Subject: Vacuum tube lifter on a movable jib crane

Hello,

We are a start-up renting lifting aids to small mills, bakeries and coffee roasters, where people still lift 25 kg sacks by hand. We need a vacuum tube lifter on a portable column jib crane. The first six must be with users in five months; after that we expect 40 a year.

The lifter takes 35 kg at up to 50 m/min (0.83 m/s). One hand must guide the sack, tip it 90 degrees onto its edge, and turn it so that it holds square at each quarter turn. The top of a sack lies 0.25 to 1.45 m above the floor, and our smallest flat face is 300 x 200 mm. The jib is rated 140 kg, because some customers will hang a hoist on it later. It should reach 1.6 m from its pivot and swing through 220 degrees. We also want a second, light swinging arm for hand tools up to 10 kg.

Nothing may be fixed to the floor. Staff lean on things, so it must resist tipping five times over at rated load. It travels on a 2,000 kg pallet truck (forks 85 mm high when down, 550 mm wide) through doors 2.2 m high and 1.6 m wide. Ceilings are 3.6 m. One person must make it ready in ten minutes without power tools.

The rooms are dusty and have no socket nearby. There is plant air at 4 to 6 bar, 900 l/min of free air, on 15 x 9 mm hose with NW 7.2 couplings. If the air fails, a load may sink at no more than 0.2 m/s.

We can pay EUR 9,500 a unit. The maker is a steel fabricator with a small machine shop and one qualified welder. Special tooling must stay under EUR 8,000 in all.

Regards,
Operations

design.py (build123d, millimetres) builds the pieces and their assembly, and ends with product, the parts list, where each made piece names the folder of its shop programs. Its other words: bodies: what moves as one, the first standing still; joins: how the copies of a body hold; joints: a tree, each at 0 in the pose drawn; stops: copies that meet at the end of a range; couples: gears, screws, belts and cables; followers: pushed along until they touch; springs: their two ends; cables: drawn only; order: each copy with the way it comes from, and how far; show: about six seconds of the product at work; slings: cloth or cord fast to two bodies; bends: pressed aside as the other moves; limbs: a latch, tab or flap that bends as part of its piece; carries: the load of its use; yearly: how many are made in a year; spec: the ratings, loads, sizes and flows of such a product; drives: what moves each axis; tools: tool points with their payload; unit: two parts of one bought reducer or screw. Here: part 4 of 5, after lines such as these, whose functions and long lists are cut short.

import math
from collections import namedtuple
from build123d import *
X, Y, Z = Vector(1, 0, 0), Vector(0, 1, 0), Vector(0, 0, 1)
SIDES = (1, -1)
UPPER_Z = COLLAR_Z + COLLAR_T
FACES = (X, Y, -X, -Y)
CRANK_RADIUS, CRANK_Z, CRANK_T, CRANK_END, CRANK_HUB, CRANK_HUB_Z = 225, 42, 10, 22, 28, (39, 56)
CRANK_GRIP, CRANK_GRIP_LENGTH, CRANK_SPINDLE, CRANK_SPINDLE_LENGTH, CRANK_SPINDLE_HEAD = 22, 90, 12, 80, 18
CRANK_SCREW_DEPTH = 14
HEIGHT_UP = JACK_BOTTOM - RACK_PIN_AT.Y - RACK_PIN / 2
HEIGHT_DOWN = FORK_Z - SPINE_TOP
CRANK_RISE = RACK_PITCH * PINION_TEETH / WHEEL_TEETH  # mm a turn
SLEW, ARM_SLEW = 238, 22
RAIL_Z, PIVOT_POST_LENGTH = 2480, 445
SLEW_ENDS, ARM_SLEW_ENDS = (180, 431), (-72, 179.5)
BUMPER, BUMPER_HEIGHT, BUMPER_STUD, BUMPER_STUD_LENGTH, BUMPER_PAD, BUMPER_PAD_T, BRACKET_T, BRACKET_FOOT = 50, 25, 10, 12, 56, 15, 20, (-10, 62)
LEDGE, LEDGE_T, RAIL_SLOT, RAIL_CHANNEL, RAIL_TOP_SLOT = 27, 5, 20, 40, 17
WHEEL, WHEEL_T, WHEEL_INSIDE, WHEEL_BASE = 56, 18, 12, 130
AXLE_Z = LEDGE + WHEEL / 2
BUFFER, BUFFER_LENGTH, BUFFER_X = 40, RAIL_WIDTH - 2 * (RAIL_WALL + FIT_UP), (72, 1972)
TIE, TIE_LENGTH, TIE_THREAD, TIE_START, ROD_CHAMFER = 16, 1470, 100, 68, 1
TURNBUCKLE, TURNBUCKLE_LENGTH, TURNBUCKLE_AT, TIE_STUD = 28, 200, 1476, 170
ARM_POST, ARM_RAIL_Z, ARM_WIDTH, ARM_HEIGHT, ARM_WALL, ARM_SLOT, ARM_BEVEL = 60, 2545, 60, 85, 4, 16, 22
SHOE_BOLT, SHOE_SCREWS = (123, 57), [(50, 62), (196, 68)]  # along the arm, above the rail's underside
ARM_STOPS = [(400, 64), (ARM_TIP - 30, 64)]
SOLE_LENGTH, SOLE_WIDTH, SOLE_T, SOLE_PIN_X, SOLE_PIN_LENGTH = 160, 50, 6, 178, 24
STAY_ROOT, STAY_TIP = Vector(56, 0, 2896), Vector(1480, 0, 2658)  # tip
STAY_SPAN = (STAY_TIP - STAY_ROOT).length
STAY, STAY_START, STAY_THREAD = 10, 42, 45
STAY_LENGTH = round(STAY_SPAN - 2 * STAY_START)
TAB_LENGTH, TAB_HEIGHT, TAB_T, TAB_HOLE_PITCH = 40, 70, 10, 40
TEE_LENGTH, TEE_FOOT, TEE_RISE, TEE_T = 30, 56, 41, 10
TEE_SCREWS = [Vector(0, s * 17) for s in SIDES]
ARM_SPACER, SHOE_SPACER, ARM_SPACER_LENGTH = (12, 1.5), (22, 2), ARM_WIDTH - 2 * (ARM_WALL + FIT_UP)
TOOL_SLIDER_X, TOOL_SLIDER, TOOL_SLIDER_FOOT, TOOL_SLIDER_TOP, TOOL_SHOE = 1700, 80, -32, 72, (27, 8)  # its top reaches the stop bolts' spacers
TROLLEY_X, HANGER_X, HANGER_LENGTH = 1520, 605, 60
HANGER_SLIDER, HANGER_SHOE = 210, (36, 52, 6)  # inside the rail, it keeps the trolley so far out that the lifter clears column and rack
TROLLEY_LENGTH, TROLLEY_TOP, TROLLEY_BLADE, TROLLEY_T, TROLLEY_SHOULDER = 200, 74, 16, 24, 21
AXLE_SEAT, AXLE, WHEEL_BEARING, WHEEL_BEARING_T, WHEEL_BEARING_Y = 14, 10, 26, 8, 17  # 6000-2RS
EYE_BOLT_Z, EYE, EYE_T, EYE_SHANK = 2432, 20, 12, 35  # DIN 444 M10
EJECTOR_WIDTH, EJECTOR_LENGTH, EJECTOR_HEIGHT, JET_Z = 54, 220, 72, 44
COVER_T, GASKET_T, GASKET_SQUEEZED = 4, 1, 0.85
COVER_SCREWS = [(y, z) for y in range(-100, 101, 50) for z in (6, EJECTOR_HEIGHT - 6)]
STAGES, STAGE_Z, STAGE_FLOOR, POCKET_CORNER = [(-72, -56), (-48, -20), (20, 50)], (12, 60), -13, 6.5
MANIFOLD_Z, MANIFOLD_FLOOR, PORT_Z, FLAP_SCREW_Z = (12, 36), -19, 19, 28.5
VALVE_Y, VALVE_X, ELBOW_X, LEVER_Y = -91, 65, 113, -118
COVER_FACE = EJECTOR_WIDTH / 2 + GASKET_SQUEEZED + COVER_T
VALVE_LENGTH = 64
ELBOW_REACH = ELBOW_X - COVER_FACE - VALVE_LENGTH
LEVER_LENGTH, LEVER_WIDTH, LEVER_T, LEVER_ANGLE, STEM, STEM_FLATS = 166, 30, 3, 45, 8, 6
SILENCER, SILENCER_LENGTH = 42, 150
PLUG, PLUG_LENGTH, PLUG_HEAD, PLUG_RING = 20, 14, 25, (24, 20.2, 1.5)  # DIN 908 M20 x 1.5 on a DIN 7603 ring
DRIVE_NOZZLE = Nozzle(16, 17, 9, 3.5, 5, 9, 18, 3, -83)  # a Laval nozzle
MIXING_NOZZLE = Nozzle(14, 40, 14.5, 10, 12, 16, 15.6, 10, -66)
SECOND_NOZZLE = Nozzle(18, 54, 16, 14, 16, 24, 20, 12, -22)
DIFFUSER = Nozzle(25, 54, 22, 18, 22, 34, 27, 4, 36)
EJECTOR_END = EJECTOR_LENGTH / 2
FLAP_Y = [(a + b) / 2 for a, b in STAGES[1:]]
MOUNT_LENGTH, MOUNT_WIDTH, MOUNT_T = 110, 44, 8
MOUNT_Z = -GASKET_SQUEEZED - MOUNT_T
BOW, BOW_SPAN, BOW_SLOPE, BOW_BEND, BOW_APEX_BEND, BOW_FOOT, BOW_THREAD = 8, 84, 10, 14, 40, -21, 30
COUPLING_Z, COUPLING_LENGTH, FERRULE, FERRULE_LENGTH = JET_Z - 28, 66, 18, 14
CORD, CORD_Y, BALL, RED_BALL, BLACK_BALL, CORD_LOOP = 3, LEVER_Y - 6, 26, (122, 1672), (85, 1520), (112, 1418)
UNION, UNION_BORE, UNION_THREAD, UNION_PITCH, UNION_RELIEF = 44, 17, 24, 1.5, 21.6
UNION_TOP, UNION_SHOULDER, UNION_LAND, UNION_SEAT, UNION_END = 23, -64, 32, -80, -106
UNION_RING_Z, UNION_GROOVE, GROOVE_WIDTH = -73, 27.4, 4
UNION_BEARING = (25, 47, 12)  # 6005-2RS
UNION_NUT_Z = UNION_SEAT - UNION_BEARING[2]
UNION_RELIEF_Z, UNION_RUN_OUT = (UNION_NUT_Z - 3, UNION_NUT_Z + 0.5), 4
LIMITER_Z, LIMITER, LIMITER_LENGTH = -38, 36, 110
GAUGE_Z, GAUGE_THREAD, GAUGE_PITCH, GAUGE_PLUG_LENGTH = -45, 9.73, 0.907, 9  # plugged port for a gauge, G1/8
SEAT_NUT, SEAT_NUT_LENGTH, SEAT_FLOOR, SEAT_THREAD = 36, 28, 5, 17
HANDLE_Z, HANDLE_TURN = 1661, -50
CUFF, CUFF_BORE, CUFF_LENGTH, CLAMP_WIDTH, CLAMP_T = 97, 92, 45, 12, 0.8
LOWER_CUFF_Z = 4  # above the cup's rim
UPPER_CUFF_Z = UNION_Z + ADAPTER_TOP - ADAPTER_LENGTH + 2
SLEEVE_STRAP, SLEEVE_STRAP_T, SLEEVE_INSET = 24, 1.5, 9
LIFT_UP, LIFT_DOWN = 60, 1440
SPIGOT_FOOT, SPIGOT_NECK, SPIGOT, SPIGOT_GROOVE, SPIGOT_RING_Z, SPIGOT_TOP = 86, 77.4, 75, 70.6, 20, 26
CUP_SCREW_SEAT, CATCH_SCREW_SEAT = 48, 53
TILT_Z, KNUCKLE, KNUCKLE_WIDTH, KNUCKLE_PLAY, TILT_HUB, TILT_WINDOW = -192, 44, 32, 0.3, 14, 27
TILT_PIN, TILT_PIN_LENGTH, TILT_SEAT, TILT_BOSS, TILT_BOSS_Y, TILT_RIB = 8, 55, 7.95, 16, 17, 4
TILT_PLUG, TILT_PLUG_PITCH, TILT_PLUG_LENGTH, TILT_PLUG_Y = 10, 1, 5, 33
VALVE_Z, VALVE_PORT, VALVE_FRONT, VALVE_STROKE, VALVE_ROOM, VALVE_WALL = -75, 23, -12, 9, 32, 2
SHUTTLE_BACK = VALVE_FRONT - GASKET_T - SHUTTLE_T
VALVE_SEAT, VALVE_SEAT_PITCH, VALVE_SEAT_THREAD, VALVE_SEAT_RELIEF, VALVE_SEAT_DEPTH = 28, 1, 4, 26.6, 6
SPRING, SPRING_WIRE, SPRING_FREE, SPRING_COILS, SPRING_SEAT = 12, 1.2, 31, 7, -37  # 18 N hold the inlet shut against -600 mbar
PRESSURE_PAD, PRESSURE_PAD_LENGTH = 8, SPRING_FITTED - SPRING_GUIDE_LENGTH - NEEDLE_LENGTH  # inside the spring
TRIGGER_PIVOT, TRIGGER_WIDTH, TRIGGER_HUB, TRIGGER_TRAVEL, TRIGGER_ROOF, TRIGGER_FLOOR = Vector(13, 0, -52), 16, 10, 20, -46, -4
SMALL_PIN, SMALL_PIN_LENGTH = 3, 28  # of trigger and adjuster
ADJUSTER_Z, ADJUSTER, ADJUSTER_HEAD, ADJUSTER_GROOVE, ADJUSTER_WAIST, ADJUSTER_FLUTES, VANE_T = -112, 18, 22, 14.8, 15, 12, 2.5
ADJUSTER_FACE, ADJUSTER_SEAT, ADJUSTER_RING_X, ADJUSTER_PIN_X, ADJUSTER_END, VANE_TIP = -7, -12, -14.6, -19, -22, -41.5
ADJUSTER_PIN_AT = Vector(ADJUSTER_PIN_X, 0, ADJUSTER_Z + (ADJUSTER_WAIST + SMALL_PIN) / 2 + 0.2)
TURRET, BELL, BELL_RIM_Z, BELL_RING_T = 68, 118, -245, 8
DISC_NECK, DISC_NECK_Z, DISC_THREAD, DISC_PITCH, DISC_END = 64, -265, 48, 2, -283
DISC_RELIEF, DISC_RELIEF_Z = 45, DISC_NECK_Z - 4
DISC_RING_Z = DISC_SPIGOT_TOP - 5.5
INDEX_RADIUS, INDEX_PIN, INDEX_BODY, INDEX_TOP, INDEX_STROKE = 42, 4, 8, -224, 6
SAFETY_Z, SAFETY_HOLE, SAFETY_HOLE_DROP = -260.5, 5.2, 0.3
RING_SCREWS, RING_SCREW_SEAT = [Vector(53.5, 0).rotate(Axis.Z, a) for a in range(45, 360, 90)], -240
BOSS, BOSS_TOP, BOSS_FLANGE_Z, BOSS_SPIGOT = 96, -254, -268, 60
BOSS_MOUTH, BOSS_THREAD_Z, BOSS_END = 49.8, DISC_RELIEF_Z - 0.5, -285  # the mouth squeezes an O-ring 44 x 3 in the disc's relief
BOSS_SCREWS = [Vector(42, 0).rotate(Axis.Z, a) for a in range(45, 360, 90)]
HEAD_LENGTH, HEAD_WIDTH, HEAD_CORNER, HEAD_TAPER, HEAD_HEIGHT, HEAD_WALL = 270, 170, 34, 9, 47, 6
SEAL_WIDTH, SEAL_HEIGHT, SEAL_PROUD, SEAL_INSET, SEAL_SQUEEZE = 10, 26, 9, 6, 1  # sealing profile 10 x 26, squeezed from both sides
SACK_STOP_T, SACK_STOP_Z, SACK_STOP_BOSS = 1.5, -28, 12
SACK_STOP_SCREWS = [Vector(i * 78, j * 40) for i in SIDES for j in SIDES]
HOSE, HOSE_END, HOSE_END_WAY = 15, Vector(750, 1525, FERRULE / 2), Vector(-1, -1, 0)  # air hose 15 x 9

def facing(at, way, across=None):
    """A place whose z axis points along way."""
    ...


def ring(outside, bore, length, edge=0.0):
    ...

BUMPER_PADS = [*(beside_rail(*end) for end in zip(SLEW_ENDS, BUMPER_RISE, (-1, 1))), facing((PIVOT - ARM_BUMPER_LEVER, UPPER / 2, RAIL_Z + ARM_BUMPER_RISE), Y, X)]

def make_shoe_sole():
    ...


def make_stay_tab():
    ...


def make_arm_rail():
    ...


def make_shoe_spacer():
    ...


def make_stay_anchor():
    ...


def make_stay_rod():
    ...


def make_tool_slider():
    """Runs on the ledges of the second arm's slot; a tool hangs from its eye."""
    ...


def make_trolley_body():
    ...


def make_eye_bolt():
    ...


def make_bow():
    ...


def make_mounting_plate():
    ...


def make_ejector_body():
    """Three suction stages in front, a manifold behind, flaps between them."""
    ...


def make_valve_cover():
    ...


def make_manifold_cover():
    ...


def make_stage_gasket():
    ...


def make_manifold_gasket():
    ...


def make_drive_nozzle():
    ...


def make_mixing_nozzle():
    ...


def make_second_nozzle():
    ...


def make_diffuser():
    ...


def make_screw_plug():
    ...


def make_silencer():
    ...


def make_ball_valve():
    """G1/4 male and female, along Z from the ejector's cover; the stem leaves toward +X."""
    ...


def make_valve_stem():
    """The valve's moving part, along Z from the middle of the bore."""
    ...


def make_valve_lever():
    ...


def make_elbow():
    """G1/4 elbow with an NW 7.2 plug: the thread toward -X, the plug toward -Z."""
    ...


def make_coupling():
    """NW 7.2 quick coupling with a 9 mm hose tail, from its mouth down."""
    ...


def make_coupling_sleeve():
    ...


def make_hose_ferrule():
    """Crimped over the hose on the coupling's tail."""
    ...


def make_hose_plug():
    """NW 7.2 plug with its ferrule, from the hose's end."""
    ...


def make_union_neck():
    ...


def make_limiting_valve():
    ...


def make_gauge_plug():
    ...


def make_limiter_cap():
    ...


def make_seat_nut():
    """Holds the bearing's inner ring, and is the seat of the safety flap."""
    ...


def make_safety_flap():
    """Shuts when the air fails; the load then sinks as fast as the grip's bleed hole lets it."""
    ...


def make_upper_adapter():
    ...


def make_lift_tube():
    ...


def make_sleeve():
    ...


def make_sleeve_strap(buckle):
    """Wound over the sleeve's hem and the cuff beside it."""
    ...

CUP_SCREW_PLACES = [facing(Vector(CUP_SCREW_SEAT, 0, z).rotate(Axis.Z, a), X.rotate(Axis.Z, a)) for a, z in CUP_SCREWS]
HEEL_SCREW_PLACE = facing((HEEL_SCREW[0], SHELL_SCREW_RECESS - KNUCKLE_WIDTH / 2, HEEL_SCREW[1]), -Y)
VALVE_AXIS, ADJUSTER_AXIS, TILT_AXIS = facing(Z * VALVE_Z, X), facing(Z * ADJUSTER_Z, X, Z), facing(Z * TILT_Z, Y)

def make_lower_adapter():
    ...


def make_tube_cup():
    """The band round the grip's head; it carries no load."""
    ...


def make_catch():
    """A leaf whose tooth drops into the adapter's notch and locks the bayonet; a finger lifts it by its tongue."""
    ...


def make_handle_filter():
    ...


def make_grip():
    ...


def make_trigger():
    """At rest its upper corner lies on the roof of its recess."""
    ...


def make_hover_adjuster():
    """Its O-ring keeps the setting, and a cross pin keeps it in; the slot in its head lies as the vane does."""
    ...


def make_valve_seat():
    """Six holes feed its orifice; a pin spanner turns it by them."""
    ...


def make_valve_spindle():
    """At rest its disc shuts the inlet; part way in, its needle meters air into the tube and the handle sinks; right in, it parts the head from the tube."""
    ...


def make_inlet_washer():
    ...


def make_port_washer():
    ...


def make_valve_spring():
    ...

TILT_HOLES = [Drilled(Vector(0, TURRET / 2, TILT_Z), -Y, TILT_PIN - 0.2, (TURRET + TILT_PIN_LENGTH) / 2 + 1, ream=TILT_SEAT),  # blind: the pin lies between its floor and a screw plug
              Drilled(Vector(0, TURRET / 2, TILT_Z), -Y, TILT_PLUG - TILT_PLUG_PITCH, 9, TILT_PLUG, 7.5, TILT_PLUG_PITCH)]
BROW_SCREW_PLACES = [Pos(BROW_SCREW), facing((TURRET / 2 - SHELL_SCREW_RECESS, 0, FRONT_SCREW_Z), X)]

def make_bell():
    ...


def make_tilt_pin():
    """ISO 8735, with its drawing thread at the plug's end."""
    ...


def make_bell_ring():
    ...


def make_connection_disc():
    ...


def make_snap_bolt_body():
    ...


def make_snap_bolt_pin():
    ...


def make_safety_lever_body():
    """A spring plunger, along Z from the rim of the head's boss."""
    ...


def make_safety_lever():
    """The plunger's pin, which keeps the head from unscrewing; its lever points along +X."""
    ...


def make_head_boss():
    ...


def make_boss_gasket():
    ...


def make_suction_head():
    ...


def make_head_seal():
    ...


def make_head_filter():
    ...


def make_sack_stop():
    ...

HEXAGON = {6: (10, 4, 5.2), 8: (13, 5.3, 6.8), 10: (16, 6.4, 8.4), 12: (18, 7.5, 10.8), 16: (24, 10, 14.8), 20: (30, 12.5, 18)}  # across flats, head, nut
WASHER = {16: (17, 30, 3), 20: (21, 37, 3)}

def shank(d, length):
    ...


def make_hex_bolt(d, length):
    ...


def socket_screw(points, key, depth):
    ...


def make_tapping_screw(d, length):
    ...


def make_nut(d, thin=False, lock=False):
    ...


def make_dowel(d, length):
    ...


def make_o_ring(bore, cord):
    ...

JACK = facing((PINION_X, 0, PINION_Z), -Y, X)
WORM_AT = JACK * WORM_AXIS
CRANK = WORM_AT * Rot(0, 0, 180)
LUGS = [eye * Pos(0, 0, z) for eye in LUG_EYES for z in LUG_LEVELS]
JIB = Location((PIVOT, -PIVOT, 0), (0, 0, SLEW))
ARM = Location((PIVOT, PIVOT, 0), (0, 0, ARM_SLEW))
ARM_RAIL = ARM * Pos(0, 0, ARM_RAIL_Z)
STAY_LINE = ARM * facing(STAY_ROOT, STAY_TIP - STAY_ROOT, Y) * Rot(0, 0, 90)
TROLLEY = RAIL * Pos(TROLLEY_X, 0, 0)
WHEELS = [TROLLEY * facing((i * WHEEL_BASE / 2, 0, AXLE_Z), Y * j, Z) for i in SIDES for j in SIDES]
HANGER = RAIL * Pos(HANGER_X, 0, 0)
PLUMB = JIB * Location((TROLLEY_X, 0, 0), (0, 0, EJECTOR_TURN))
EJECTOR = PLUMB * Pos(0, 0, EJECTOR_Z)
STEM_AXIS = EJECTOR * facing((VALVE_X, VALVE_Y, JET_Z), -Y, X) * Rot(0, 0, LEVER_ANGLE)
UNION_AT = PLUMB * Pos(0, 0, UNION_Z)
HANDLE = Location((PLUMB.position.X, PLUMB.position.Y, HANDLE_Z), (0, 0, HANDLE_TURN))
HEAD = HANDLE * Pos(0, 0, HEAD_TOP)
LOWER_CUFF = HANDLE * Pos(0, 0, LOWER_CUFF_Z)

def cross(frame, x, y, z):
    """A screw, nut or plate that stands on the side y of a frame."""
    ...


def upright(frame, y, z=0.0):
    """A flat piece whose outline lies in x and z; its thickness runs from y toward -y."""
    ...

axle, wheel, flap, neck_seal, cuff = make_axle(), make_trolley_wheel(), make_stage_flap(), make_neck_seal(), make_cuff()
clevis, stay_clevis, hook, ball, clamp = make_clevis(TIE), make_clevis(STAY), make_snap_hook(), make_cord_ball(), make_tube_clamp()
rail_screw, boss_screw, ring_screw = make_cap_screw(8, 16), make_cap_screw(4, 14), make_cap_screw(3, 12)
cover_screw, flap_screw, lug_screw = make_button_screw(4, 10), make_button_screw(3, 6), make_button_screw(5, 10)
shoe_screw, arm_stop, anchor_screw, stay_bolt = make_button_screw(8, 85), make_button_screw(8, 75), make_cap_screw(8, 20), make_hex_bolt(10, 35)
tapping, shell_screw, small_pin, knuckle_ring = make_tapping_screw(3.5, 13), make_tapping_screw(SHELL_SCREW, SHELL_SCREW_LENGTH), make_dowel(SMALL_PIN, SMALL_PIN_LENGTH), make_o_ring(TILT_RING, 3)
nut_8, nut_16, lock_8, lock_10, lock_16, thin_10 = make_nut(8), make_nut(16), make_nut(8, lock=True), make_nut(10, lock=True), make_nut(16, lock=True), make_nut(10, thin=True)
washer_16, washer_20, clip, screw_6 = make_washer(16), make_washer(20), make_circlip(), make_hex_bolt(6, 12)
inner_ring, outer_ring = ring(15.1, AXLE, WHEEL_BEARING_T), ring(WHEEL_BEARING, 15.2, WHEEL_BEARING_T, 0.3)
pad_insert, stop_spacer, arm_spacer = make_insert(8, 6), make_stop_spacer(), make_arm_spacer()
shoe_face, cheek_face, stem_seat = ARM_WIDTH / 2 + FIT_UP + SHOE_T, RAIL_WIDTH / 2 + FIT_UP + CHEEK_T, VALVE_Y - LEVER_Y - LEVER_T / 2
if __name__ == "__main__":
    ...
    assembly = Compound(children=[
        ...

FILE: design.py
        ARM_RAIL * Pos(0, 0, -SOLE_T) * make_shoe_sole(),  # Shoe sole-1
        ARM_RAIL * Pos(SOLE_PIN_X, 0, -SOLE_PIN_LENGTH) * make_dowel(8, SOLE_PIN_LENGTH),  # Sole pin-1
        upright(ARM, TAB_T / 2, STAY_ROOT.Z) * make_stay_tab(),  # Stay tab-1
        ARM_RAIL * make_arm_rail(),  # Arm rail-1
        ARM_RAIL * Pos(TOOL_SLIDER_X, 0, 0) * make_tool_slider(),  # Tool slider-1
        *[ARM_RAIL * facing((x, -ARM_SPACER_LENGTH / 2, z), Y) * arm_spacer for x, z in SHOE_SCREWS + ARM_STOPS],  # Arm spacer
        ARM_RAIL * facing((SHOE_BOLT[0], -ARM_SPACER_LENGTH / 2, SHOE_BOLT[1]), Y) * make_shoe_spacer(),  # Shoe spacer-1
        *[cross(ARM_RAIL, SHOE_BOLT[0], s * shoe_face, SHOE_BOLT[1]) * washer_16 for s in SIDES],  # Shoe washer
        cross(ARM_RAIL, SHOE_BOLT[0], -shoe_face - WASHER[16][2], SHOE_BOLT[1]) * make_hex_bolt(16, 100),  # Shoe bolt-1
        cross(ARM_RAIL, SHOE_BOLT[0], shoe_face + WASHER[16][2], SHOE_BOLT[1]) * lock_16,  # Shoe nut-1
        *[cross(ARM_RAIL, x, -shoe_face, z) * shoe_screw for x, z in SHOE_SCREWS],  # Shoe screw
        *[cross(ARM_RAIL, x, -ARM_WIDTH / 2, z) * arm_stop for x, z in ARM_STOPS],  # Arm stop bolt
        *[cross(ARM_RAIL, x, y, z) * lock_8 for y, spots in ((shoe_face, SHOE_SCREWS), (ARM_WIDTH / 2, ARM_STOPS)) for x, z in spots],  # Arm nut
        ARM_RAIL * Pos(STAY_TIP.X, 0, ARM_HEIGHT) * make_stay_anchor(),  # Stay anchor-1
        *[ARM_RAIL * Pos(p + Vector(STAY_TIP.X, 0, ARM_HEIGHT + TEE_T)) * anchor_screw for p in TEE_SCREWS],  # Anchor screw
        *[place * stay_clevis for place in (STAY_LINE, STAY_LINE * Pos(0, 0, STAY_SPAN) * Rot(0, 180, 0))],  # Stay clevis
        STAY_LINE * Pos(0, 0, STAY_START) * make_stay_rod(),  # Stay rod-1
        *[STAY_LINE * Pos(0, 0, z) * thin_10 for z in (6 * STAY, STAY_SPAN - 6.5 * STAY)],  # Stay lock nut
        *[cross(ARM, p.X, -STAY, p.Z) * stay_bolt for p in (STAY_ROOT, STAY_TIP)],  # Stay bolt
        *[cross(ARM, p.X, STAY, p.Z) * lock_10 for p in (STAY_ROOT, STAY_TIP)],  # Stay nut
        TROLLEY * make_trolley_body(),  # Trolley body-1
        *[place * axle for place in WHEELS[::2]],  # Axle
        *[place * Pos(0, 0, WHEEL_BEARING_Y) * inner_ring for place in WHEELS],  # Wheel bearing inner
        *[place * Pos(0, 0, WHEEL_BEARING_Y) * outer_ring for place in WHEELS],  # Wheel bearing outer
        *[place * Pos(0, 0, WHEEL_INSIDE) * wheel for place in WHEELS],  # Trolley wheel
        *[place * Pos(0, 0, WHEEL_BEARING_Y + WHEEL_BEARING_T) * clip for place in WHEELS],  # Axle clip
        PLUMB * Pos(0, 0, EYE_BOLT_Z) * make_eye_bolt(),  # Eye bolt-1
        EJECTOR * make_bow(),  # Bow-1
        EJECTOR * Pos(0, 0, MOUNT_Z) * make_mounting_plate(),  # Mounting plate-1
        *[EJECTOR * facing((s * BOW_SPAN / 2, 0, MOUNT_Z), -Z) * lock_8 for s in SIDES],  # Bow nut
        *[EJECTOR * Pos(s * BOW_SPAN / 2, 0, MOUNT_Z + MOUNT_T) * Rot(0, 0, 90) * nut_8 for s in SIDES],  # Bow check nut
        EJECTOR * make_ejector_body(),  # Ejector body-1
        EJECTOR * facing(X * (EJECTOR_WIDTH / 2), X, Y) * make_stage_gasket(),  # Stage gasket-1
        EJECTOR * facing(X * (-EJECTOR_WIDTH / 2 - GASKET_T), X, Y) * make_manifold_gasket(),  # Manifold gasket-1
        EJECTOR * facing(X * (COVER_FACE - COVER_T), X, Y) * make_valve_cover(),  # Valve cover-1
        EJECTOR * facing(X * -COVER_FACE, X, Y) * make_manifold_cover(),  # Manifold cover-1
        *[EJECTOR * facing((s * COVER_FACE, y, z), X * s) * cover_screw for s in SIDES for y, z in COVER_SCREWS],  # Cover screw
        EJECTOR * facing((0, DRIVE_NOZZLE.y, JET_Z), Y) * make_drive_nozzle(),  # Drive nozzle-1
        EJECTOR * facing((0, MIXING_NOZZLE.y, JET_Z), Y) * make_mixing_nozzle(),  # Mixing nozzle-1
        EJECTOR * facing((0, SECOND_NOZZLE.y, JET_Z), Y) * make_second_nozzle(),  # Second nozzle-1
        EJECTOR * facing((0, DIFFUSER.y, JET_Z), Y) * make_diffuser(),  # Diffuser-1
        *[EJECTOR * facing((STAGE_FLOOR, y, FLAP_SCREW_Z), X, Y) * flap for y in FLAP_Y],  # Stage flap
        *[EJECTOR * facing((STAGE_FLOOR + GASKET_T, y, FLAP_SCREW_Z), X) * flap_screw for y in FLAP_Y],  # Flap screw
        UNION_AT * Pos(0, 0, UNION_NUT_Z - SEAT_NUT_LENGTH + SEAT_FLOOR + GASKET_T) * flap_screw,  # Flap screw-3
        EJECTOR * facing((0, -EJECTOR_END, JET_Z), -Y) * ring(*PLUG_RING),  # Plug ring-1
        EJECTOR * facing((0, -EJECTOR_END - PLUG_RING[2], JET_Z), -Y) * make_screw_plug(),  # Screw plug-1
        EJECTOR * facing((0, EJECTOR_END, JET_Z), Y) * make_silencer(),  # Silencer-1
        EJECTOR * facing((COVER_FACE, VALVE_Y, JET_Z), X, -Y) * make_ball_valve(),  # Ball valve-1
        STEM_AXIS * make_valve_stem(),  # Valve stem-1
        STEM_AXIS * Pos(0, 0, stem_seat) * make_valve_lever(),  # Valve lever-1
        STEM_AXIS * Pos(0, 0, stem_seat + LEVER_T) * make_nut(6, lock=True),  # Lever nut-1
        EJECTOR * Pos(ELBOW_X, VALVE_Y, JET_Z) * make_elbow(),  # Elbow-1
        EJECTOR * Pos(ELBOW_X, VALVE_Y, COUPLING_Z) * make_coupling(),  # Coupling-1
        EJECTOR * Pos(ELBOW_X, VALVE_Y, COUPLING_Z - 30) * make_coupling_sleeve(),  # Coupling sleeve-1

        EJECTOR * Pos(ELBOW_X, VALVE_Y, COUPLING_Z - COUPLING_LENGTH) * make_hose_ferrule(),  # Hose ferrule-1
        facing(HOSE_END, HOSE_END_WAY) * make_hose_plug(),  # Hose plug-1
        PLUMB * Pos(RED_BALL[0], CORD_Y, RED_BALL[1]) * ball,  # Red ball-1
        PLUMB * Pos(BLACK_BALL[0], CORD_Y, BLACK_BALL[1]) * ball,  # Black ball-1
        *[EJECTOR * Pos(0, 0, z - (GASKET_T + GASKET_SQUEEZED) / 2) * neck_seal for z in (0, MOUNT_Z)],  # Neck seal
        UNION_AT * make_union_neck(),  # Union neck-1
        UNION_AT * facing(Z * LIMITER_Z, Y) * make_limiting_valve(),  # Limiting valve-1
        UNION_AT * facing((0, LIMITER_LENGTH - 4, LIMITER_Z), Y) * make_limiter_cap(),  # Limiter cap-1
        UNION_AT * facing((UNION / 2 + 1.5, 0, GAUGE_Z), X) * make_gauge_plug(),  # Gauge plug-1
        UNION_AT * Pos(0, 0, UNION_RING_Z) * make_o_ring(27, 3),  # Union ring-1
        UNION_AT * Pos(0, 0, UNION_NUT_Z) * ring(32, UNION_BEARING[0], UNION_BEARING[2]),  # Union bearing inner-1
        UNION_AT * Pos(0, 0, UNION_NUT_Z) * ring(UNION_BEARING[1], 32.1, UNION_BEARING[2], 0.3),  # Union bearing outer-1
        UNION_AT * Pos(0, 0, UNION_NUT_Z) * make_seat_nut(),  # Seat nut-1
        UNION_AT * Pos(0, 0, UNION_NUT_Z - SEAT_NUT_LENGTH + SEAT_FLOOR) * make_safety_flap(),  # Safety flap-1
        UNION_AT * make_upper_adapter(),  # Upper adapter-1
        PLUMB * Pos(0, 0, UPPER_CUFF_Z) * cuff,  # Upper cuff-1
        LOWER_CUFF * Pos(0, 0, CUFF_LENGTH) * make_lift_tube(),  # Lift tube-1
        LOWER_CUFF * cuff,  # Lower cuff-1
        *[HANDLE * Pos(0, 0, z + (CUFF_LENGTH - CLAMP_WIDTH) / 2) * clamp for z in (UPPER_CUFF_Z - HANDLE_Z, LOWER_CUFF_Z)],  # Tube clamp
        LOWER_CUFF * Pos(0, 0, SLEEVE_INSET) * make_sleeve(),  # Sleeve-1
        PLUMB * facing(Z * (UPPER_CUFF_Z + CUFF_LENGTH), -Z) * make_sleeve_strap(False),  # Upper strap-1
        LOWER_CUFF * Rot(0, 0, -22) * make_sleeve_strap(True),  # Lower strap-1
        HANDLE * make_lower_adapter(),  # Lower adapter-1
        HANDLE * make_tube_cup(),  # Tube cup-1
        HANDLE * make_catch(),  # Catch-1
        *[HANDLE * place * tapping for place in CUP_SCREW_PLACES[:2]],  # Cup screw
        HANDLE * CUP_SCREW_PLACES[2] * Pos(0, 0, CATCH_SCREW_SEAT - CUP_SCREW_SEAT) * make_tapping_screw(3.5, 19),  # Catch screw-1
        HANDLE * Pos(0, 0, SPIGOT_TOP) * make_handle_filter(),  # Handle filter-1
        HANDLE * Pos(0, 0, SPIGOT_RING_Z) * make_o_ring(70, 3),  # Spigot ring-1
        HANDLE * make_grip(),  # Grip-1
        HANDLE * VALVE_AXIS * Pos(0, 0, VALVE_FRONT) * make_valve_seat(),  # Valve seat-1
        HANDLE * VALVE_AXIS * make_valve_spindle(),  # Valve spindle-1
        HANDLE * VALVE_AXIS * Pos(0, 0, VALVE_FRONT - GASKET_T) * make_inlet_washer(),  # Inlet washer-1
        HANDLE * VALVE_AXIS * Pos(0, 0, SHUTTLE_BACK - GASKET_T) * make_port_washer(),  # Port washer-1
        HANDLE * VALVE_AXIS * Pos(0, 0, SPRING_SEAT) * make_valve_spring(),  # Valve spring-1
        HANDLE * make_trigger(),  # Trigger-1
        HANDLE * facing(TRIGGER_PIVOT - Y * (SMALL_PIN_LENGTH / 2), Y) * small_pin,  # Trigger pin-1
        HANDLE * VALVE_AXIS * Pos(0, 0, SPRING_SEAT) * ring(PRESSURE_PAD, 0, PRESSURE_PAD_LENGTH),  # Pressure pad-1
        HANDLE * ADJUSTER_AXIS * make_hover_adjuster(),  # Hover adjuster-1
        HANDLE * ADJUSTER_AXIS * Pos(0, 0, ADJUSTER_RING_X) * make_o_ring(14.5, 2),  # Adjuster ring-1
        HANDLE * facing(ADJUSTER_PIN_AT - Y * (SMALL_PIN_LENGTH / 2), Y) * small_pin,  # Adjuster pin-1
        *[HANDLE * place * shell_screw for place in (HEEL_SCREW_PLACE, *BROW_SCREW_PLACES)],  # Shell screw
        *[HANDLE * facing((0, s * (KNUCKLE_WIDTH / 2 - 0.9), TILT_Z), Y) * knuckle_ring for s in SIDES],  # Knuckle ring
        HANDLE * TILT_AXIS * Pos(0, 0, -TILT_PIN_LENGTH / 2) * make_tilt_pin(),  # Tilt pin-1
        HANDLE * TILT_AXIS * Pos(0, 0, TILT_PLUG_Y) * socket_screw([*shank(TILT_PLUG, TILT_PLUG_LENGTH), (0, 0)], 5, 3),  # Tilt plug-1
        HANDLE * make_bell(),  # Bell-1
        HANDLE * Pos(0, 0, BELL_RIM_Z - BELL_RING_T) * make_bell_ring(),  # Bell ring-1
        *[HANDLE * Pos(p + Z * RING_SCREW_SEAT) * ring_screw for p in RING_SCREWS],  # Ring screw
        HANDLE * Pos(0, INDEX_RADIUS, INDEX_TOP) * make_snap_bolt_body(),  # Snap bolt body-1
        HANDLE * Pos(0, INDEX_RADIUS, INDEX_TOP) * make_snap_bolt_pin(),  # Snap bolt pin-1
        HANDLE * make_connection_disc(),  # Connection disc-1
        HANDLE * Pos(0, 0, DISC_RING_Z) * make_o_ring(33, 3),  # Disc ring-1
        HANDLE * Pos(0, 0, (DISC_NECK_Z + DISC_RELIEF_Z) / 2) * make_o_ring(44, 3),  # Head ring-1
        HANDLE * make_head_boss(),  # Head boss-1
        HANDLE * facing((-BOSS / 2, 0, SAFETY_Z), -X, Z) * make_safety_lever_body(),  # Safety lever body-1
        HANDLE * facing((-BOSS / 2, 0, SAFETY_Z), -X, Z) * make_safety_lever(),  # Safety lever-1
        HANDLE * Pos(0, 0, BOSS_FLANGE_Z - (GASKET_T + GASKET_SQUEEZED) / 2) * make_boss_gasket(),  # Boss gasket-1
        HEAD * make_suction_head(),  # Suction head-1
        *[HEAD * facing(p - Z * HEAD_WALL, -Z) * boss_screw for p in BOSS_SCREWS],  # Boss screw
        HEAD * Pos(0, 0, -HEAD_HEIGHT - SEAL_PROUD) * make_head_seal(),  # Head seal-1
        HEAD * Pos(0, 0, SACK_STOP_Z) * make_head_filter(),  # Head filter-1
        HEAD * Pos(0, 0, SACK_STOP_Z - SACK_STOP_T) * make_sack_stop(),  # Sack stop-1
        *[HEAD * facing(p + Z * (SACK_STOP_Z - SACK_STOP_T), -Z) * tapping for p in SACK_STOP_SCREWS],  # Sack stop screw
    ])


# ================================================================ the product
def point(frame, x=0.0, y=0.0, z=0.0):
    return [round(v, 3) for v in (frame * Pos(x, y, z)).position]


def way(frame, direction):
    return [round(v, 6) for v in (frame * Pos(direction)).position - frame.position]


def copies(name, *numbers):
    """copies("Rib", 8): all eight; copies("Rib", 3, 4): the third to the fourth."""
    first, last = (1, *numbers) if len(numbers) == 1 else numbers
    return [f"{name}-{k}" for k in range(first, last + 1)]


def one(*names):
    return [f"{name}-1" for name in names]


def thread(male, d, pitch, start, end):
    return {"male": male, "d": d, "pitch": pitch, "from": list(start), "to": list(end)}


def made(material, finish, *names, **more):
    return {name: {"folder": name.lower().replace(" ", "_"), "material": material, "finish": finish, **more} for name in names}


def standard(designation, *names, **more):
    return {name: {"bought": designation, **more} for name in names}


def unit(designation, material, finish, grams, *names, **more):
    return {name: {"bought": designation, "material": material, "finish": finish, "grams": grams, **more} for name in names}


def put(what, frame=Pos(), direction=Z, travel=60, **more):
    return {"put": [what] if isinstance(what, str) else what, "from": way(frame, direction), "travel": travel, **more}


def lay(what, frame, *moves):
    return {"put": [what] if isinstance(what, str) else what, "path": [way(frame, move) for move in moves]}


def group(name, first, *steps):
    return {"group": name, "steps": [{"put": [first]}, *steps]}


def hose(*spots):
    """Points of a hose or cord as (body, point) or (body, point, direction); without one it runs on smoothly."""
    at = [Vector(spot[1]) for spot in spots]
    return [[spot[0], list(at[k]), list(Vector(spot[2]).normalized() if len(spot) > 2 else ((at[min(k + 1, len(at) - 1)] - at[k]).normalized() + (at[k] - at[max(k - 1, 0)]).normalized()).normalized())]
            if 0 < k < len(at) - 1 or len(spot) > 2 else [spot[0], list(at[k]), list((at[min(k + 1, len(at) - 1)] - at[max(k - 1, 0)]).normalized())] for k, spot in enumerate(spots)]


STEEL, C45, ALUMINIUM, EXTRUDED, ACETAL, BRONZE, BRASS, NBR = "mild steel S235", "steel C45", "aluminium 6061-T6", "aluminium 6063-T6", "acetal (POM)", "phosphor bronze", "brass C360", "rubber NBR"
CASE_STEEL, S355 = "case-hardening steel 16MnCr5", "structural steel S355"
BLUE, YELLOW, WHITE_PAINT, ZINC, BLACK, WHITE = "#1467c4 paint", "#eaa90a paint", "#ecebe4 paint", "zinc steel", "black plastic", "#ecebe4 plastic"
LIFT_TUBE = "vacuum lift tube 100 x 2100 mm: bellows cylinder of coated fabric on a spring wire helix, which runs on through its end cuffs"
BALL_VALVE = "mini ball valve G1/4, 10 bar, with 90 degree stops and friction seats"
SNAP_BOLT = "indexing plunger 4 mm, knurled press-in body, with spring, knob and rest position"
SAFETY_LEVER = "indexing plunger M8, 4 mm pin, with spring and cam lever"
LIMITING = "vacuum limiting valve M16x1.5, opens at -600 mbar"
RACK_JACK = "worm-geared rack jack 500 kg, self-locking, 1220 mm stroke, 4.2 mm a turn, with crank, rack head and end stop"
COUPLING = "quick coupling NW 7.2 with 9 mm hose tail and ferrule, and its elbow plug G1/4"
ON = Pos()

pieces = {
    **made(STEEL, BLUE, "Ballast plate", "Deck plate", "Base foot", "Foot plate", "Rib", "Lower column", "Column lid", "Jack post", "Post band", "Post neck", "Jack spine", "Jack clasp"),
    **made(S355, BLUE, "Upper column"),
    **made(STEEL, BLUE, "Collar", "Post strap", "Rack fork", "Stop lug", "Head lug", "Stop pin", "Bumper pad", "Bumper bracket", "Arm post", "Arm block", "Shoe cheek", "Shoe sole", "Stay tab"),
    **made(STEEL, YELLOW, "Pivot post", "Post block", "Cheek", "Ear"),
    **made(STEEL, ZINC, "Pad shim", "Strap lug", "Mounting plate", "Valve lever", "Stop spacer", "Arm spacer", "Shoe spacer"),
    **made(STEEL, ZINC, "Tie rod", threads=[thread(True, TIE, 2, Z * a, Z * b) for a, b in ((0, TIE_THREAD), (TIE_LENGTH, TIE_LENGTH - TIE_THREAD))]),
    **made(STEEL, ZINC, "Stay rod", threads=[thread(True, STAY, 1.5, Z * a, Z * b) for a, b in ((0, STAY_THREAD), (STAY_LENGTH, STAY_LENGTH - STAY_THREAD))]),
    **made(C45, ZINC, "Bow", "Slot nut"),
    **made(C45, ZINC, "Pivot sleeve", "Axle"),
    **made(BRONZE, "bronze", "Pivot bush"),
    **made(ACETAL, WHITE, "Guide pad", "Slide pad", "Trolley wheel", "Tool slider"),
    **made(ALUMINIUM, "aluminium", "Valve seat", threads=[thread(True, VALVE_SEAT, VALVE_SEAT_PITCH, Z * 0, Z * VALVE_SEAT_THREAD)]),
    **made(ACETAL, BLACK, "Upper adapter"),
    **made(ACETAL, BLACK, "Connection disc", threads=[thread(True, DISC_THREAD, DISC_PITCH, Z * DISC_END, Z * DISC_RELIEF_Z)]),
    **made(ALUMINIUM, "#18181a anodised aluminium", "Head boss", threads=[thread(False, DISC_THREAD, DISC_PITCH, Z * BOSS_END, Z * BOSS_THREAD_Z)]),
    **made(EXTRUDED, "#e6e8ec anodised aluminium", "Rail", "Arm rail", "Stay anchor"),
    **made(ALUMINIUM, "aluminium", "Tip anchor", "Trolley body"),
    **made(ALUMINIUM, "aluminium", "Ejector body", threads=[thread(False, UNION_THREAD, UNION_PITCH, Z * 0, Z * 17)]),
    **made(ALUMINIUM, "#4a443c anodised aluminium", "Union neck", threads=[thread(True, UNION_THREAD, UNION_PITCH, Z * a, Z * b) for a, b in ((UNION_TOP, UNION_RUN_OUT), (UNION_END, UNION_RELIEF_Z[0]))]),
    **made(ALUMINIUM, "aluminium", "Seat nut", threads=[thread(False, UNION_THREAD, UNION_PITCH, Z * 0, Z * -SEAT_THREAD)]),
    **made(ALUMINIUM, "#1d2f86 paint", "Valve cover", "Manifold cover"),
    **made(ALUMINIUM, WHITE_PAINT, "Bell ring"),
    **made(BRASS, "brass", "Drive nozzle", "Mixing nozzle", "Second nozzle", "Diffuser", "Valve spindle"),
    **made("aluminium 5052-H32", "aluminium", "Sack stop"),
    **made("stainless steel 304", "stainless steel", "Valve spring"),
    **made(NBR, "black rubber", "Buffer", "Stage gasket", "Manifold gasket", "Stage flap", "Safety flap", "Neck seal", "Inlet washer", "Port washer", "Boss gasket"),
    **made("felt", "white felt", "Handle filter", "Head filter"),
    **made("PA12", WHITE_PAINT, "Tube cup"), **made("PA12", "black paint", "Lower adapter", "Suction head"),  # the paint makes them airtight
    **made("PA12", WHITE_PAINT, "Bell", threads=[thread(False, TILT_PLUG, TILT_PLUG_PITCH, TILT_HOLES[1].at, TILT_HOLES[1].at - Y * TILT_HOLES[1].tap_depth)]),
    **made("PA12", WHITE_PAINT, "Grip", threads=[thread(False, VALVE_SEAT, VALVE_SEAT_PITCH, Vector(VALVE_FRONT + VALVE_SEAT_DEPTH, 0, VALVE_Z), Vector(VALVE_FRONT, 0, VALVE_Z))]),
    **made("PA12", BLACK, "Trigger", "Hover adjuster", "Catch"),
    **made("PA12", "#16308f plastic", "Hose hanger"),
    **made(STEEL, BLUE, "Column plug"),
    **standard("ISO4017 M16x45", "Foot bolt", finish=BLUE), **standard("ISO4017 M8x12", "Pad screw", finish=BLUE), **standard("ISO4017 M12x60", "Fork bolt", finish=BLUE),
    **standard("ISO4017 M20x50", "Pivot bolt"), **standard("ISO4017 M8x110", "Jack bolt", finish=BLUE), **standard("ISO4017 M6x12", "Strap screw", "Crank screw", "Hose guide screw"), **standard("ISO4017 M16x75", "Ear bolt"),
    **standard("ISO4017 M16x55", "Anchor bolt"), **standard("ISO4017 M16x100", "Shoe bolt"), **standard("ISO4017 M10x35", "Stay bolt"),
    **standard("ISO4762 M8x16", "Rail screw", finish=ZINC), **standard("ISO4762 M8x20", "Anchor screw", finish=ZINC), **standard("ISO4762 M4x14", "Boss screw"),
    **standard("ISO4762 M3x12", "Ring screw"), **standard("ISO7380 M10x100", "Root stop bolt", finish=ZINC), **standard("ISO7380 M10x85", "Tip stop bolt", finish=ZINC), **standard("ISO7380 M8x85", "Shoe screw", finish=ZINC),
    **standard("ISO7380 M8x75", "Arm stop bolt", finish=ZINC), **standard("ISO7380 M5x10", "Lug screw", finish=ZINC), **standard("ISO7380 M4x10", "Cover screw", finish=ZINC), **standard("ISO7380 M3x6", "Flap screw"),
    **standard("ISO4026 M8x16", "Anchor set screw"), **standard("TAPPING 3.5x13", "Cup screw", "Sack stop screw"), **standard("TAPPING 3.5x19", "Catch screw"), **standard("TAPPING 2.9x6.5", "Shell screw", finish=ZINC),
    **standard("ISO7040 M16", "Clevis nut", "Shoe nut"), **standard("ISO7040 M12", "Fork nut"), **standard("ISO7040 M10", "Stop nut", "Stay nut"), **standard("ISO7040 M8", "Jack nut", "Arm nut", "Bow nut"),
    **standard("ISO7040 M6", "Lever nut"), **standard("ISO4032 M16", "Tie nut"), **standard("ISO4032 M8", "Bow check nut"), **standard("ISO4035 M10", "Stay lock nut"),
    **standard("ISO7089 M20", "Pivot washer"), **standard("ISO7089 M16", "Shoe washer"), **standard("INSERT M8x6", "Pad insert"), **standard("ISO2338 8x24", "Sole pin", finish=BLUE),
    **standard("BEARING 6000", "Wheel bearing inner", "Wheel bearing outer"), **standard("BEARING 6005", "Union bearing inner", "Union bearing outer"),
    **standard("ORING 27x3", "Union ring"), **standard("ORING 70x3", "Spigot ring"), **standard("ORING 31x3", "Knuckle ring"), **standard("ORING 33x3", "Disc ring"), **standard("ORING 44x3", "Head ring"),
    **standard("ORING 14.5x2", "Adjuster ring"),
    **unit(RACK_JACK, STEEL, BLUE, 5000, "Jack housing"), **unit(RACK_JACK, STEEL, ZINC, 2.5, "Grease nipple"), **unit(RACK_JACK, STEEL, ZINC, 540, "Crank"), **unit(RACK_JACK, "PA6", BLACK, 25, "Crank grip"),
    **unit(RACK_JACK, C45, "blackened steel", 5550, "Rack"), **unit(RACK_JACK, STEEL, BLUE, 480, "Rack head"), **unit(RACK_JACK, C45, "steel", 22, "Rack pin"),
    **unit(RACK_JACK, CASE_STEEL, "steel", 320, "Pinion shaft"), **unit(RACK_JACK, BRONZE, "bronze", 440, "Worm wheel"),
    **unit(RACK_JACK, CASE_STEEL, "steel", 250, "Worm", threads=[thread(False, 6, 1, Z * CRANK_HUB_Z[1], Z * (CRANK_HUB_Z[1] - CRANK_SCREW_DEPTH))]),
    **unit("washer DIN 9021 M6", STEEL, ZINC, 2.8, "Crank washer"), **unit("shim ring DIN 988 25x36x1.5", STEEL, "steel", 6, "Guide shim"),
    **unit("circlip DIN 471 10x1", "spring steel", "blackened steel", 0.34, "Axle clip", flexible=True),
    **unit("rubber bumper 50x25 on a steel plate, with M10x12 stud", "rubber NR", "black rubber", 90, "Slew bumper", threads=[thread(True, BUMPER_STUD, 1.5, Z * 0, Z * -BUMPER_STUD_LENGTH)]),
    **unit("clevis DIN 71752 G16x64", C45, ZINC, 410, "Tie clevis", threads=[thread(False, TIE, 2, Z * 6 * TIE, Z * 4 * TIE)]),
    **unit("clevis DIN 71752 G16x64, left-hand thread", C45, ZINC, 410, "Tip clevis", threads=[thread(False, TIE, 2, Z * 6 * TIE, Z * 4 * TIE)]),
    **unit("clevis DIN 71752 G10x40", C45, ZINC, 110, "Stay clevis", threads=[thread(False, STAY, 1.5, Z * 6 * STAY, Z * 4 * STAY)]),
    **unit("closed turnbuckle M16x200, right and left hand", STEEL, ZINC, 440, "Turnbuckle", threads=[thread(False, TIE, 2, Z * a, Z * (a + 20)) for a in (0, TURNBUCKLE_LENGTH - 20)]),
    **unit("stud DIN 976 M16x170, left-hand thread", STEEL, ZINC, 230, "Tie stud", threads=[thread(True, TIE, 2, Z * 0, Z * TIE_STUD)]),
    **unit("hexagon nut M16, left-hand thread", STEEL, ZINC, 34, "Stud nut", threads=[thread(False, TIE, 2, Z * 0, Z * HEXAGON[16][2])]),
    **unit("eye bolt DIN 444 M10x35", C45, ZINC, 32, "Eye bolt", threads=[thread(True, 10, 1.5, Z * EYE / 2, Z * EYE_SHANK)]),
    **unit("snap hook DIN 5299 50x5", STEEL, ZINC, 18, "Snap hook"),
    **unit("hose clip with eye, 15 mm", "PA6", WHITE, 4, "Hose clip"), **unit("pipe clip DIN 3016 20x15", STEEL, ZINC, 10, "Hose guide"),
    **unit("webbing loop 25x250", "webbing", "#2468c8 fabric", 20, "Pull strap"),
    **unit("screw plug DIN 908 M20x1.5", BRASS, "brass", 46, "Screw plug", threads=[thread(True, PLUG, 1.5, Z * 0, Z * -PLUG_LENGTH)]),
    **unit("hexagon plug R1/8", BRASS, "chrome", 12, "Gauge plug", threads=[thread(True, GAUGE_THREAD, GAUGE_PITCH, Z * 0, Z * -GAUGE_PLUG_LENGTH)]),
    **unit("sealing ring DIN 7603 20x24x1.5", "copper", "copper", 2, "Plug ring"),
    **unit("silencer M42x1.5, felt lined", ALUMINIUM, "aluminium", 150, "Silencer", inside="black felt", threads=[thread(True, SILENCER, 1.5, Z * 0, Z * -14)]),
    **unit(BALL_VALVE, BRASS, "chrome", 110, "Ball valve", threads=[thread(True, 13.16, 1.337, Z * 0, Z * -14), thread(False, 13.16, 1.337, Z * VALVE_LENGTH, Z * (VALVE_LENGTH - 11))]),
    **unit(BALL_VALVE, BRASS, "chrome", 25, "Valve stem", threads=[thread(True, 6, 1, Z * (VALVE_Y - LEVER_Y + LEVER_T / 2), Z * (VALVE_Y - LEVER_Y + LEVER_T / 2 + 9))]),
    **unit(COUPLING, BRASS, "chrome", 50, "Elbow", threads=[thread(True, 13.16, 1.337, X * -ELBOW_REACH, X * (-ELBOW_REACH - 9))]),
    **unit(COUPLING, BRASS, "brass", 80, "Coupling"), **unit(COUPLING, ACETAL, BLACK, 6, "Coupling sleeve"), **unit(COUPLING, ALUMINIUM, "aluminium", 3, "Hose ferrule"),
    **unit("coupling plug NW 7.2 with 9 mm hose tail and ferrule", BRASS, "chrome", 28, "Hose plug"),
    **unit("cord ball 26", "PP", "#c0141e plastic", 8, "Red ball"), **unit("cord ball 26", "PP", BLACK, 8, "Black ball"),
    **unit(LIMITING, "PA6", BLACK, 90, "Limiting valve", threads=[thread(True, 16, 1.5, Z * (UNION / 2 + 4), Z * (UNION / 2 - 10))]), **unit(LIMITING, ALUMINIUM, "aluminium", 10, "Limiter cap"),
    **unit(LIFT_TUBE, "rubber CR", "black rubber", 40, "Upper cuff", "Lower cuff"), **unit(LIFT_TUBE, "rubber CR", "black rubber", 900, "Lift tube"),
    **unit("stepless hose clip 97x12", "stainless steel 304", "stainless steel", 24, "Tube clamp", flexible=True),
    **unit("protective sleeve 120x2250", "fabric", "#1f3593 fabric", 180, "Sleeve"),
    **unit("hook-and-loop band 24 mm", "fabric", "#24409f fabric", 10, "Upper strap", flexible=True), **unit("webbing band 24 mm with buckle", "fabric", "black fabric", 16, "Lower strap", flexible=True),
    **unit(SNAP_BOLT, "stainless steel 303", "stainless steel", 8, "Snap bolt body"), **unit(SNAP_BOLT, "stainless steel 303", BLACK, 6, "Snap bolt pin"),
    **unit(SAFETY_LEVER, "stainless steel 303", "stainless steel", 11, "Safety lever body", threads=[thread(True, INDEX_BODY, 1.25, Z * 0, Z * -15)]),
    **unit(SAFETY_LEVER, "stainless steel 303", "stainless steel", 9, "Safety lever"),
    **unit("grooved pin ISO 8745 3x28", "stainless steel 303", "stainless steel", 1.5, "Trigger pin", "Adjuster pin"), **unit("dowel pin ISO 8735 8x55", "stainless steel 420", "stainless steel", 20, "Tilt pin"),
    **unit("flush screw plug M10x1x5, with a sealing patch", "stainless steel 303", "stainless steel", 2.5, "Tilt plug", threads=[thread(True, TILT_PLUG, TILT_PLUG_PITCH, Z * 0, Z * -TILT_PLUG_LENGTH)]),
    **unit("cellular polyurethane buffer 8x14, 25 N at 4 mm", "foam", "#d8c88a rubber", 0.3, "Pressure pad"),
    **unit("sealing profile 10x26x745, joined to a ring", "rubber EPDM", "#e0502a rubber", 100, "Head seal"),
}

bodies = {
    "stand": one("Ballast plate"),
    "crank": one("Worm", "Crank", "Crank washer", "Crank screw"),
    "crank grip": one("Crank grip"),
    "pinion": one("Pinion shaft", "Worm wheel"),
    "mast": [*one("Upper column", "Collar", "Column plug", "Post strap", "Rack", "Rack head", "Rack pin", "Fork bolt", "Fork nut", "Stop lug", "Stop pin", "Bumper bracket", "Hose guide", "Hose guide screw"),
             *copies("Slide pad", 4), *copies("Pad shim", 4), *copies("Pad insert", 8), *copies("Pad screw", 8), *copies("Bumper pad", 3), *copies("Slew bumper", 3),
             *copies("Strap screw", 2), *copies("Rack fork", 2), *copies("Head lug", 2), *copies("Pivot bush", 4)],
    "jib": [*one("Pivot post", "Rail", "Root stop bolt", "Tip stop bolt", "Tip anchor", "Anchor set screw", "Tie clevis", "Tip clevis", "Tie rod", "Turnbuckle", "Tie stud", "Ear bolt", "Anchor bolt",
                 "Strap lug", "Snap hook", "Pull strap"), *copies("Slot nut", 4), *copies("Rail screw", 12),
            *[c for name in ("Pivot sleeve", "Pivot washer", "Pivot bolt", "Post block", "Cheek", "Ear", "Buffer", "Stop spacer", "Stop nut", "Tie nut", "Stud nut", "Clevis nut", "Lug screw") for c in copies(name, 2)]],
    "second arm": [*one("Arm post", "Shoe sole", "Sole pin", "Stay tab", "Arm rail", "Shoe bolt", "Shoe nut", "Shoe spacer", "Stay anchor", "Stay rod"), *copies("Arm nut", 4), *copies("Arm spacer", 4),
                   *[c for name in ("Pivot sleeve", "Pivot washer", "Pivot bolt") for c in copies(name, 3, 4)],
                   *[c for name in ("Arm block", "Shoe cheek", "Shoe washer", "Shoe screw", "Arm stop bolt", "Anchor screw", "Stay clevis", "Stay lock nut", "Stay bolt", "Stay nut") for c in copies(name, 2)]],
    "tool slider": one("Tool slider"),
    "hanger": ["Hose hanger-1", "Snap hook-2", "Hose clip-1"],
    "trolley": [*one("Trolley body", "Eye bolt", "Bow", "Mounting plate", "Ejector body", "Valve cover", "Manifold cover", "Drive nozzle", "Mixing nozzle", "Second nozzle", "Diffuser", "Screw plug", "Plug ring", "Silencer",
                     "Stage gasket", "Manifold gasket", "Ball valve", "Elbow", "Coupling", "Coupling sleeve", "Hose ferrule", "Union neck", "Gauge plug", "Limiting valve", "Limiter cap", "Union ring", "Union bearing inner", "Seat nut", "Safety flap"),
                *copies("Wheel bearing inner", 4), *copies("Axle clip", 4), *copies("Cover screw", 20), *copies("Flap screw", 3),
                *[c for name in ("Axle", "Bow nut", "Bow check nut", "Stage flap", "Neck seal") for c in copies(name, 2)]],
    **{f"wheel {k}": [f"Trolley wheel-{k}", f"Wheel bearing outer-{k}"] for k in range(1, 5)},
    "valve lever": one("Valve stem", "Valve lever", "Lever nut"),
    "stop ball": ["Red ball-1"],
    "start ball": ["Black ball-1"],
    "swivel": one("Upper adapter", "Union bearing outer", "Upper cuff", "Tube clamp", "Lift tube", "Sleeve", "Upper strap"),
    "handle": [*one("Grip", "Tube cup", "Lower adapter", "Lower cuff", "Lower strap", "Catch", "Catch screw", "Handle filter", "Spigot ring", "Valve seat", "Valve spring", "Pressure pad", "Trigger pin", "Adjuster pin", "Shell screw"),
               "Tube clamp-2", *copies("Cup screw", 2), *copies("Knuckle ring", 2)],
    "hover adjuster": one("Hover adjuster", "Adjuster ring"),
    "trigger": one("Trigger"),
    "spindle": one("Valve spindle", "Inlet washer", "Port washer"),
    "bell": [*one("Bell", "Tilt pin", "Tilt plug", "Bell ring", "Snap bolt body"), *copies("Ring screw", 4), *copies("Shell screw", 2, 3)],
    "snap bolt": one("Snap bolt pin"),
    "head": [*one("Connection disc", "Disc ring", "Head ring", "Head boss", "Safety lever body", "Boss gasket", "Suction head", "Head seal", "Head filter", "Sack stop"), *copies("Boss screw", 4), *copies("Sack stop screw", 4)],
    "safety lever": one("Safety lever"),
}


def joined(how, first, *others):
    return [[first, other, how] for other in others]


# Threadlocker: eye bolt, pivot bolts, union neck, seat nut, and every machine screw without a lock nut.
# Thread sealant: ball valve, elbow, limiting valve, gauge plug and valve seat. The pivots are filled with grease, the O-rings greased.
joins = [  # MAG fillet welds; the base plates are stitched along their edges
    *joined("weld", "Ballast plate-1", "Deck plate-1", *copies("Base foot", 4)),
    *joined("weld", "Foot plate-1", "Lower column-1", "Jack post-1", *copies("Rib", 8)),
    *joined("weld", "Lower column-1", "Column lid-1", *copies("Rib", 8)),
    *joined("weld", "Jack post-1", "Post band-1", "Post neck-1", "Jack spine-1"),
    *joined("weld", "Jack spine-1", *copies("Jack clasp", 2)),
    *joined("weld", "Upper column-1", "Collar-1", "Column plug-1", "Stop lug-1", *copies("Head lug", 2), *copies("Rack fork", 2), "Bumper pad-1", "Bumper bracket-1", "Bumper pad-3"),
    *joined("weld", "Bumper bracket-1", "Bumper pad-2"), *joined("weld", "Stop lug-1", "Stop pin-1"),
    *joined("weld", "Pivot post-1", *copies("Post block", 2), *copies("Cheek", 2), *copies("Ear", 2)),
    *joined("weld", "Arm post-1", *copies("Arm block", 2), *copies("Shoe cheek", 2), "Shoe sole-1", "Stay tab-1"),
    *joined("press", "Lower column-1", *copies("Guide pad", 8)),
    *[[f"Slide pad-{k // 2 + 1}", f"Pad insert-{k + 1}", "press"] for k in range(8)],  # set with heat
    *[[lug, bush, "press"] for lug, bush in zip(["Stop lug-1", "Head lug-1", "Stop lug-1", "Head lug-2"], copies("Pivot bush", 4))],
    *joined("press", "Shoe sole-1", "Sole pin-1"),
    *joined("press", "Trolley body-1", *copies("Axle", 2)),
    *[[f"Trolley wheel-{k}", f"Wheel bearing outer-{k}", "press"] for k in range(1, 5)],
    *joined("linked", "Snap hook-1", "Strap lug-1", "Pull strap-1"), *joined("linked", "Snap hook-2", "Hose hanger-1", "Hose clip-1"), *joined("linked", "Bow-1", "Eye bolt-1"),
    *joined("press", "Ejector body-1", *one("Drive nozzle", "Mixing nozzle", "Second nozzle", "Diffuser")),
    *joined("press", "Upper adapter-1", "Union bearing outer-1"),
    # The tube is screwed onto its adapters by its wire, and the clips hold that in the grooves. It is cut to length on site and taped
    *joined("press", "Upper adapter-1", "Upper cuff-1"), *joined("press", "Lower adapter-1", "Lower cuff-1"),
    *joined("clamp", "Tube clamp-1", "Upper cuff-1"), *joined("clamp", "Tube clamp-2", "Lower cuff-1"),
    *joined("glue", "Lift tube-1", "Upper cuff-1", "Lower cuff-1"),
    *joined("tie", "Upper strap-1", "Sleeve-1", "Upper cuff-1"), *joined("tie", "Lower strap-1", "Sleeve-1", "Lower cuff-1"),
    *joined("press", "Grip-1", "Trigger pin-1", "Adjuster pin-1"), *joined("glue", "Grip-1", "Pressure pad-1"),
    *joined("glue", "Valve spindle-1", "Inlet washer-1", "Port washer-1"),
    *joined("press", "Bell-1", "Tilt pin-1", "Snap bolt body-1"),
    *joined("press", "Connection disc-1", "Head ring-1"),  # stretched into its groove
    *joined("press", "Suction head-1", "Head seal-1"),
]

SLEW_RANGE, ARM_RANGE = [end - SLEW for end in SLEW_ENDS], [end - ARM_SLEW for end in ARM_SLEW_ENDS]
HANGER_PARKED = BUFFER_X[0] + BUFFER / 2 + HANGER_SLIDER / 2 - HANGER_X
HANGER_TO_TROLLEY = TROLLEY_X - HANGER_X - (HANGER_SLIDER + TROLLEY_LENGTH) / 2
TROLLEY_RANGE = [HANGER_PARKED - HANGER_TO_TROLLEY, BUFFER_X[1] - (BUFFER + TROLLEY_LENGTH) / 2 - TROLLEY_X]
CRANK_RANGE = [-360 * HEIGHT_DOWN / CRANK_RISE, 360 * HEIGHT_UP / CRANK_RISE]
TOOL_RANGE = [stop[0] + s * (ARM_SPACER[0] + TOOL_SLIDER) / 2 - TOOL_SLIDER_X for stop, s in zip(ARM_STOPS, SIDES)]
LIFT_FORCE = round(0.06 * math.pi * 100 ** 2 / 4)  # N, at -600 mbar


def joint(name, kind, on, moves, frame, at, axis, span=None, **more):
    return {"name": name, "type": kind, "on": on, "moves": moves, "at": point(frame, *at), "axis": way(frame, axis), **({"range": span} if span else {}), **more}

joints = [
    joint("crank", "hinge", "stand", "crank", WORM_AT, (0, 0, 0), Z, CRANK_RANGE, holds_by=["Jack housing-1", "Worm-1"]),
    joint("crank grip", "hinge", "crank", "crank grip", CRANK, (CRANK_RADIUS, 0, CRANK_Z + CRANK_T + CRANK_GRIP_LENGTH / 2), Z),
    joint("pinion", "hinge", "stand", "pinion", JACK, (0, 0, 0), Z),
    joint("height", "slide", "stand", "mast", ON, (0, 0, UPPER_Z), Z, [-HEIGHT_DOWN, HEIGHT_UP]),
    joint("slew", "hinge", "mast", "jib", JIB, (0, 0, RAIL_Z), Z, SLEW_RANGE, after={"second slew": 100}, holds_by="hand"),  # the second arm is swung out of its way
    joint("second slew", "hinge", "mast", "second arm", ARM, (0, 0, RAIL_Z), Z, ARM_RANGE, holds_by="hand"),  # ends at the jib, whose sector it shares, and at its bumper
    joint("tool slider", "slide", "second arm", "tool slider", ARM_RAIL, (TOOL_SLIDER_X, 0, ARM_WALL + 2), X, TOOL_RANGE, holds_by="hand"),
    joint("hanger", "slide", "jib", "hanger", HANGER, (0, 0, LEDGE), X, [HANGER_PARKED, HANGER_TO_TROLLEY], holds_by="hand"),
    joint("trolley", "slide", "jib", "trolley", TROLLEY, (0, 0, AXLE_Z), X, TROLLEY_RANGE, after={"hanger": HANGER_PARKED}, holds_by="hand"),  # it pushes the hanger ahead of it
    *[joint(f"wheel {k + 1}", "hinge", "trolley", f"wheel {k + 1}", place, (0, 0, WHEEL_BEARING_Y + WHEEL_BEARING_T / 2), Z * (-1) ** k) for k, place in enumerate(WHEELS)],
    joint("air valve", "hinge", "trolley", "valve lever", STEM_AXIS, (0, 0, 0), -Z, [0, 2 * LEVER_ANGLE], holds_by=["Ball valve-1", "Valve stem-1"]),
    *[joint(name, "ball", "trolley", name, PLUMB, (x, CORD_Y, z), Z, slack=True) for name, (x, z) in (("stop ball", RED_BALL), ("start ball", BLACK_BALL))],  # knotted into the pull cord
    joint("union", "hinge", "trolley", "swivel", UNION_AT, (0, 0, UNION_NUT_Z + UNION_BEARING[2] / 2), Z, holds_by="hand"),
    joint("lift", "cord", "swivel", "handle", PLUMB, (0, 0, UPPER_CUFF_Z), -Z, [-LIFT_UP, LIFT_DOWN], after={"crank": CRANK_RANGE[1]}),
    joint("trigger", "hinge", "handle", "trigger", HANDLE, TRIGGER_PIVOT, Y, [0, TRIGGER_TRAVEL]),
    joint("valve", "slide", "handle", "spindle", HANDLE, (VALVE_FRONT, 0, VALVE_Z), -X, [0, VALVE_STROKE]),
    joint("hover", "hinge", "handle", "hover adjuster", HANDLE, (ADJUSTER_RING_X, 0, ADJUSTER_Z), X, holds_by=["Adjuster ring-1", "Grip-1"]),
    joint("tilt", "hinge", "handle", "bell", HANDLE, (0, 0, TILT_Z), -Y, [0, 90], holds_by="load"),
    joint("snap bolt", "slide", "bell", "snap bolt", HANDLE, (0, INDEX_RADIUS, INDEX_TOP), Z, [0, INDEX_STROKE], holds_by=["Snap bolt body-1", "Snap bolt pin-1"]),
    joint("load rotation", "hinge", "bell", "head", HANDLE, (0, 0, BELL_RIM_Z), Z, after={"snap bolt": INDEX_STROKE}, holds_by=["Snap bolt pin-1", "Connection disc-1"]),
    joint("safety lever", "slide", "head", "safety lever", HANDLE, (-BOSS / 2, 0, SAFETY_Z), -X, [0, INDEX_STROKE], holds_by=["Safety lever body-1", "Safety lever-1"]),
]

order = [
    {"put": ["Ballast plate-1"]}, put(copies("Base foot", 4), ON, -Z), put("Deck plate-1"),
    group("post", "Jack post-1", put("Post band-1", travel=200), put("Post neck-1"), put("Jack spine-1", ON, X), put(copies("Jack clasp", 2), ON, -X, 100)),
    group("stand", "Foot plate-1", put("Lower column-1"), put("Column lid-1"), put("@post"), *[put(copies("Rib", 2 * k + 1, 2 * k + 2), ON, n, 300) for k, n in enumerate(FACES)]),
    put("@stand"), put(copies("Foot bolt", 8)),
    *[put(copies(name, 2 * k + 1, 2 * k + 2), ON, n, 20) for name in ("Guide shim", "Guide pad") for k, n in enumerate(FACES)],
    put(one("Jack housing", "Grease nipple", "Pinion shaft", "Worm wheel", "Worm", "Crank", "Crank grip", "Rack", "Rack head", "Rack pin"), travel=450),
    put(copies("Jack bolt", 2), JACK, Z, 120), put(copies("Jack nut", 2), JACK, -Z), put("Crank washer-1", CRANK), put("Crank screw-1", CRANK),
    *[group(f"pad {k + 1}", f"Slide pad-{k + 1}", put(copies("Pad insert", 2 * k + 1, 2 * k + 2), ON, n)) for k, n in enumerate(FACES)],
    group("mast", "Upper column-1", put("Collar-1", ON, -Z), put(copies("Rack fork", 2), ON, -X), put("Stop lug-1", ON, X), put("Head lug-1", LUGS[1], X), put("Head lug-2", LUGS[3], X),
          put("Column plug-1"), put("Stop pin-1"), put("Bumper bracket-1", ON, X), *[put(f"{name}-{k + 1}", place) for name in ("Bumper pad", "Slew bumper") for k, place in enumerate(BUMPER_PADS)],
          put(["Pivot bush-1", "Pivot bush-3"]), put(["Pivot bush-2", "Pivot bush-4"], ON, -Z), put("Hose guide-1", ON, -Z), put("Hose guide screw-1", ON, -Z)),
    put("@mast", travel=750),
    *[s for k, n in enumerate(FACES) for s in (put(f"Pad shim-{k + 1}", ON, -Z, 100), put(f"@pad {k + 1}", ON, -Z, 100), put(copies("Pad screw", 2 * k + 1, 2 * k + 2), ON, n, 14))],
    put("Fork bolt-1", ON, -Y, 70), put("Fork nut-1", ON, Y), put("Post strap-1", ON, -X, 90), put("Strap screw-1", ON, Y), put("Strap screw-2", ON, -Y),
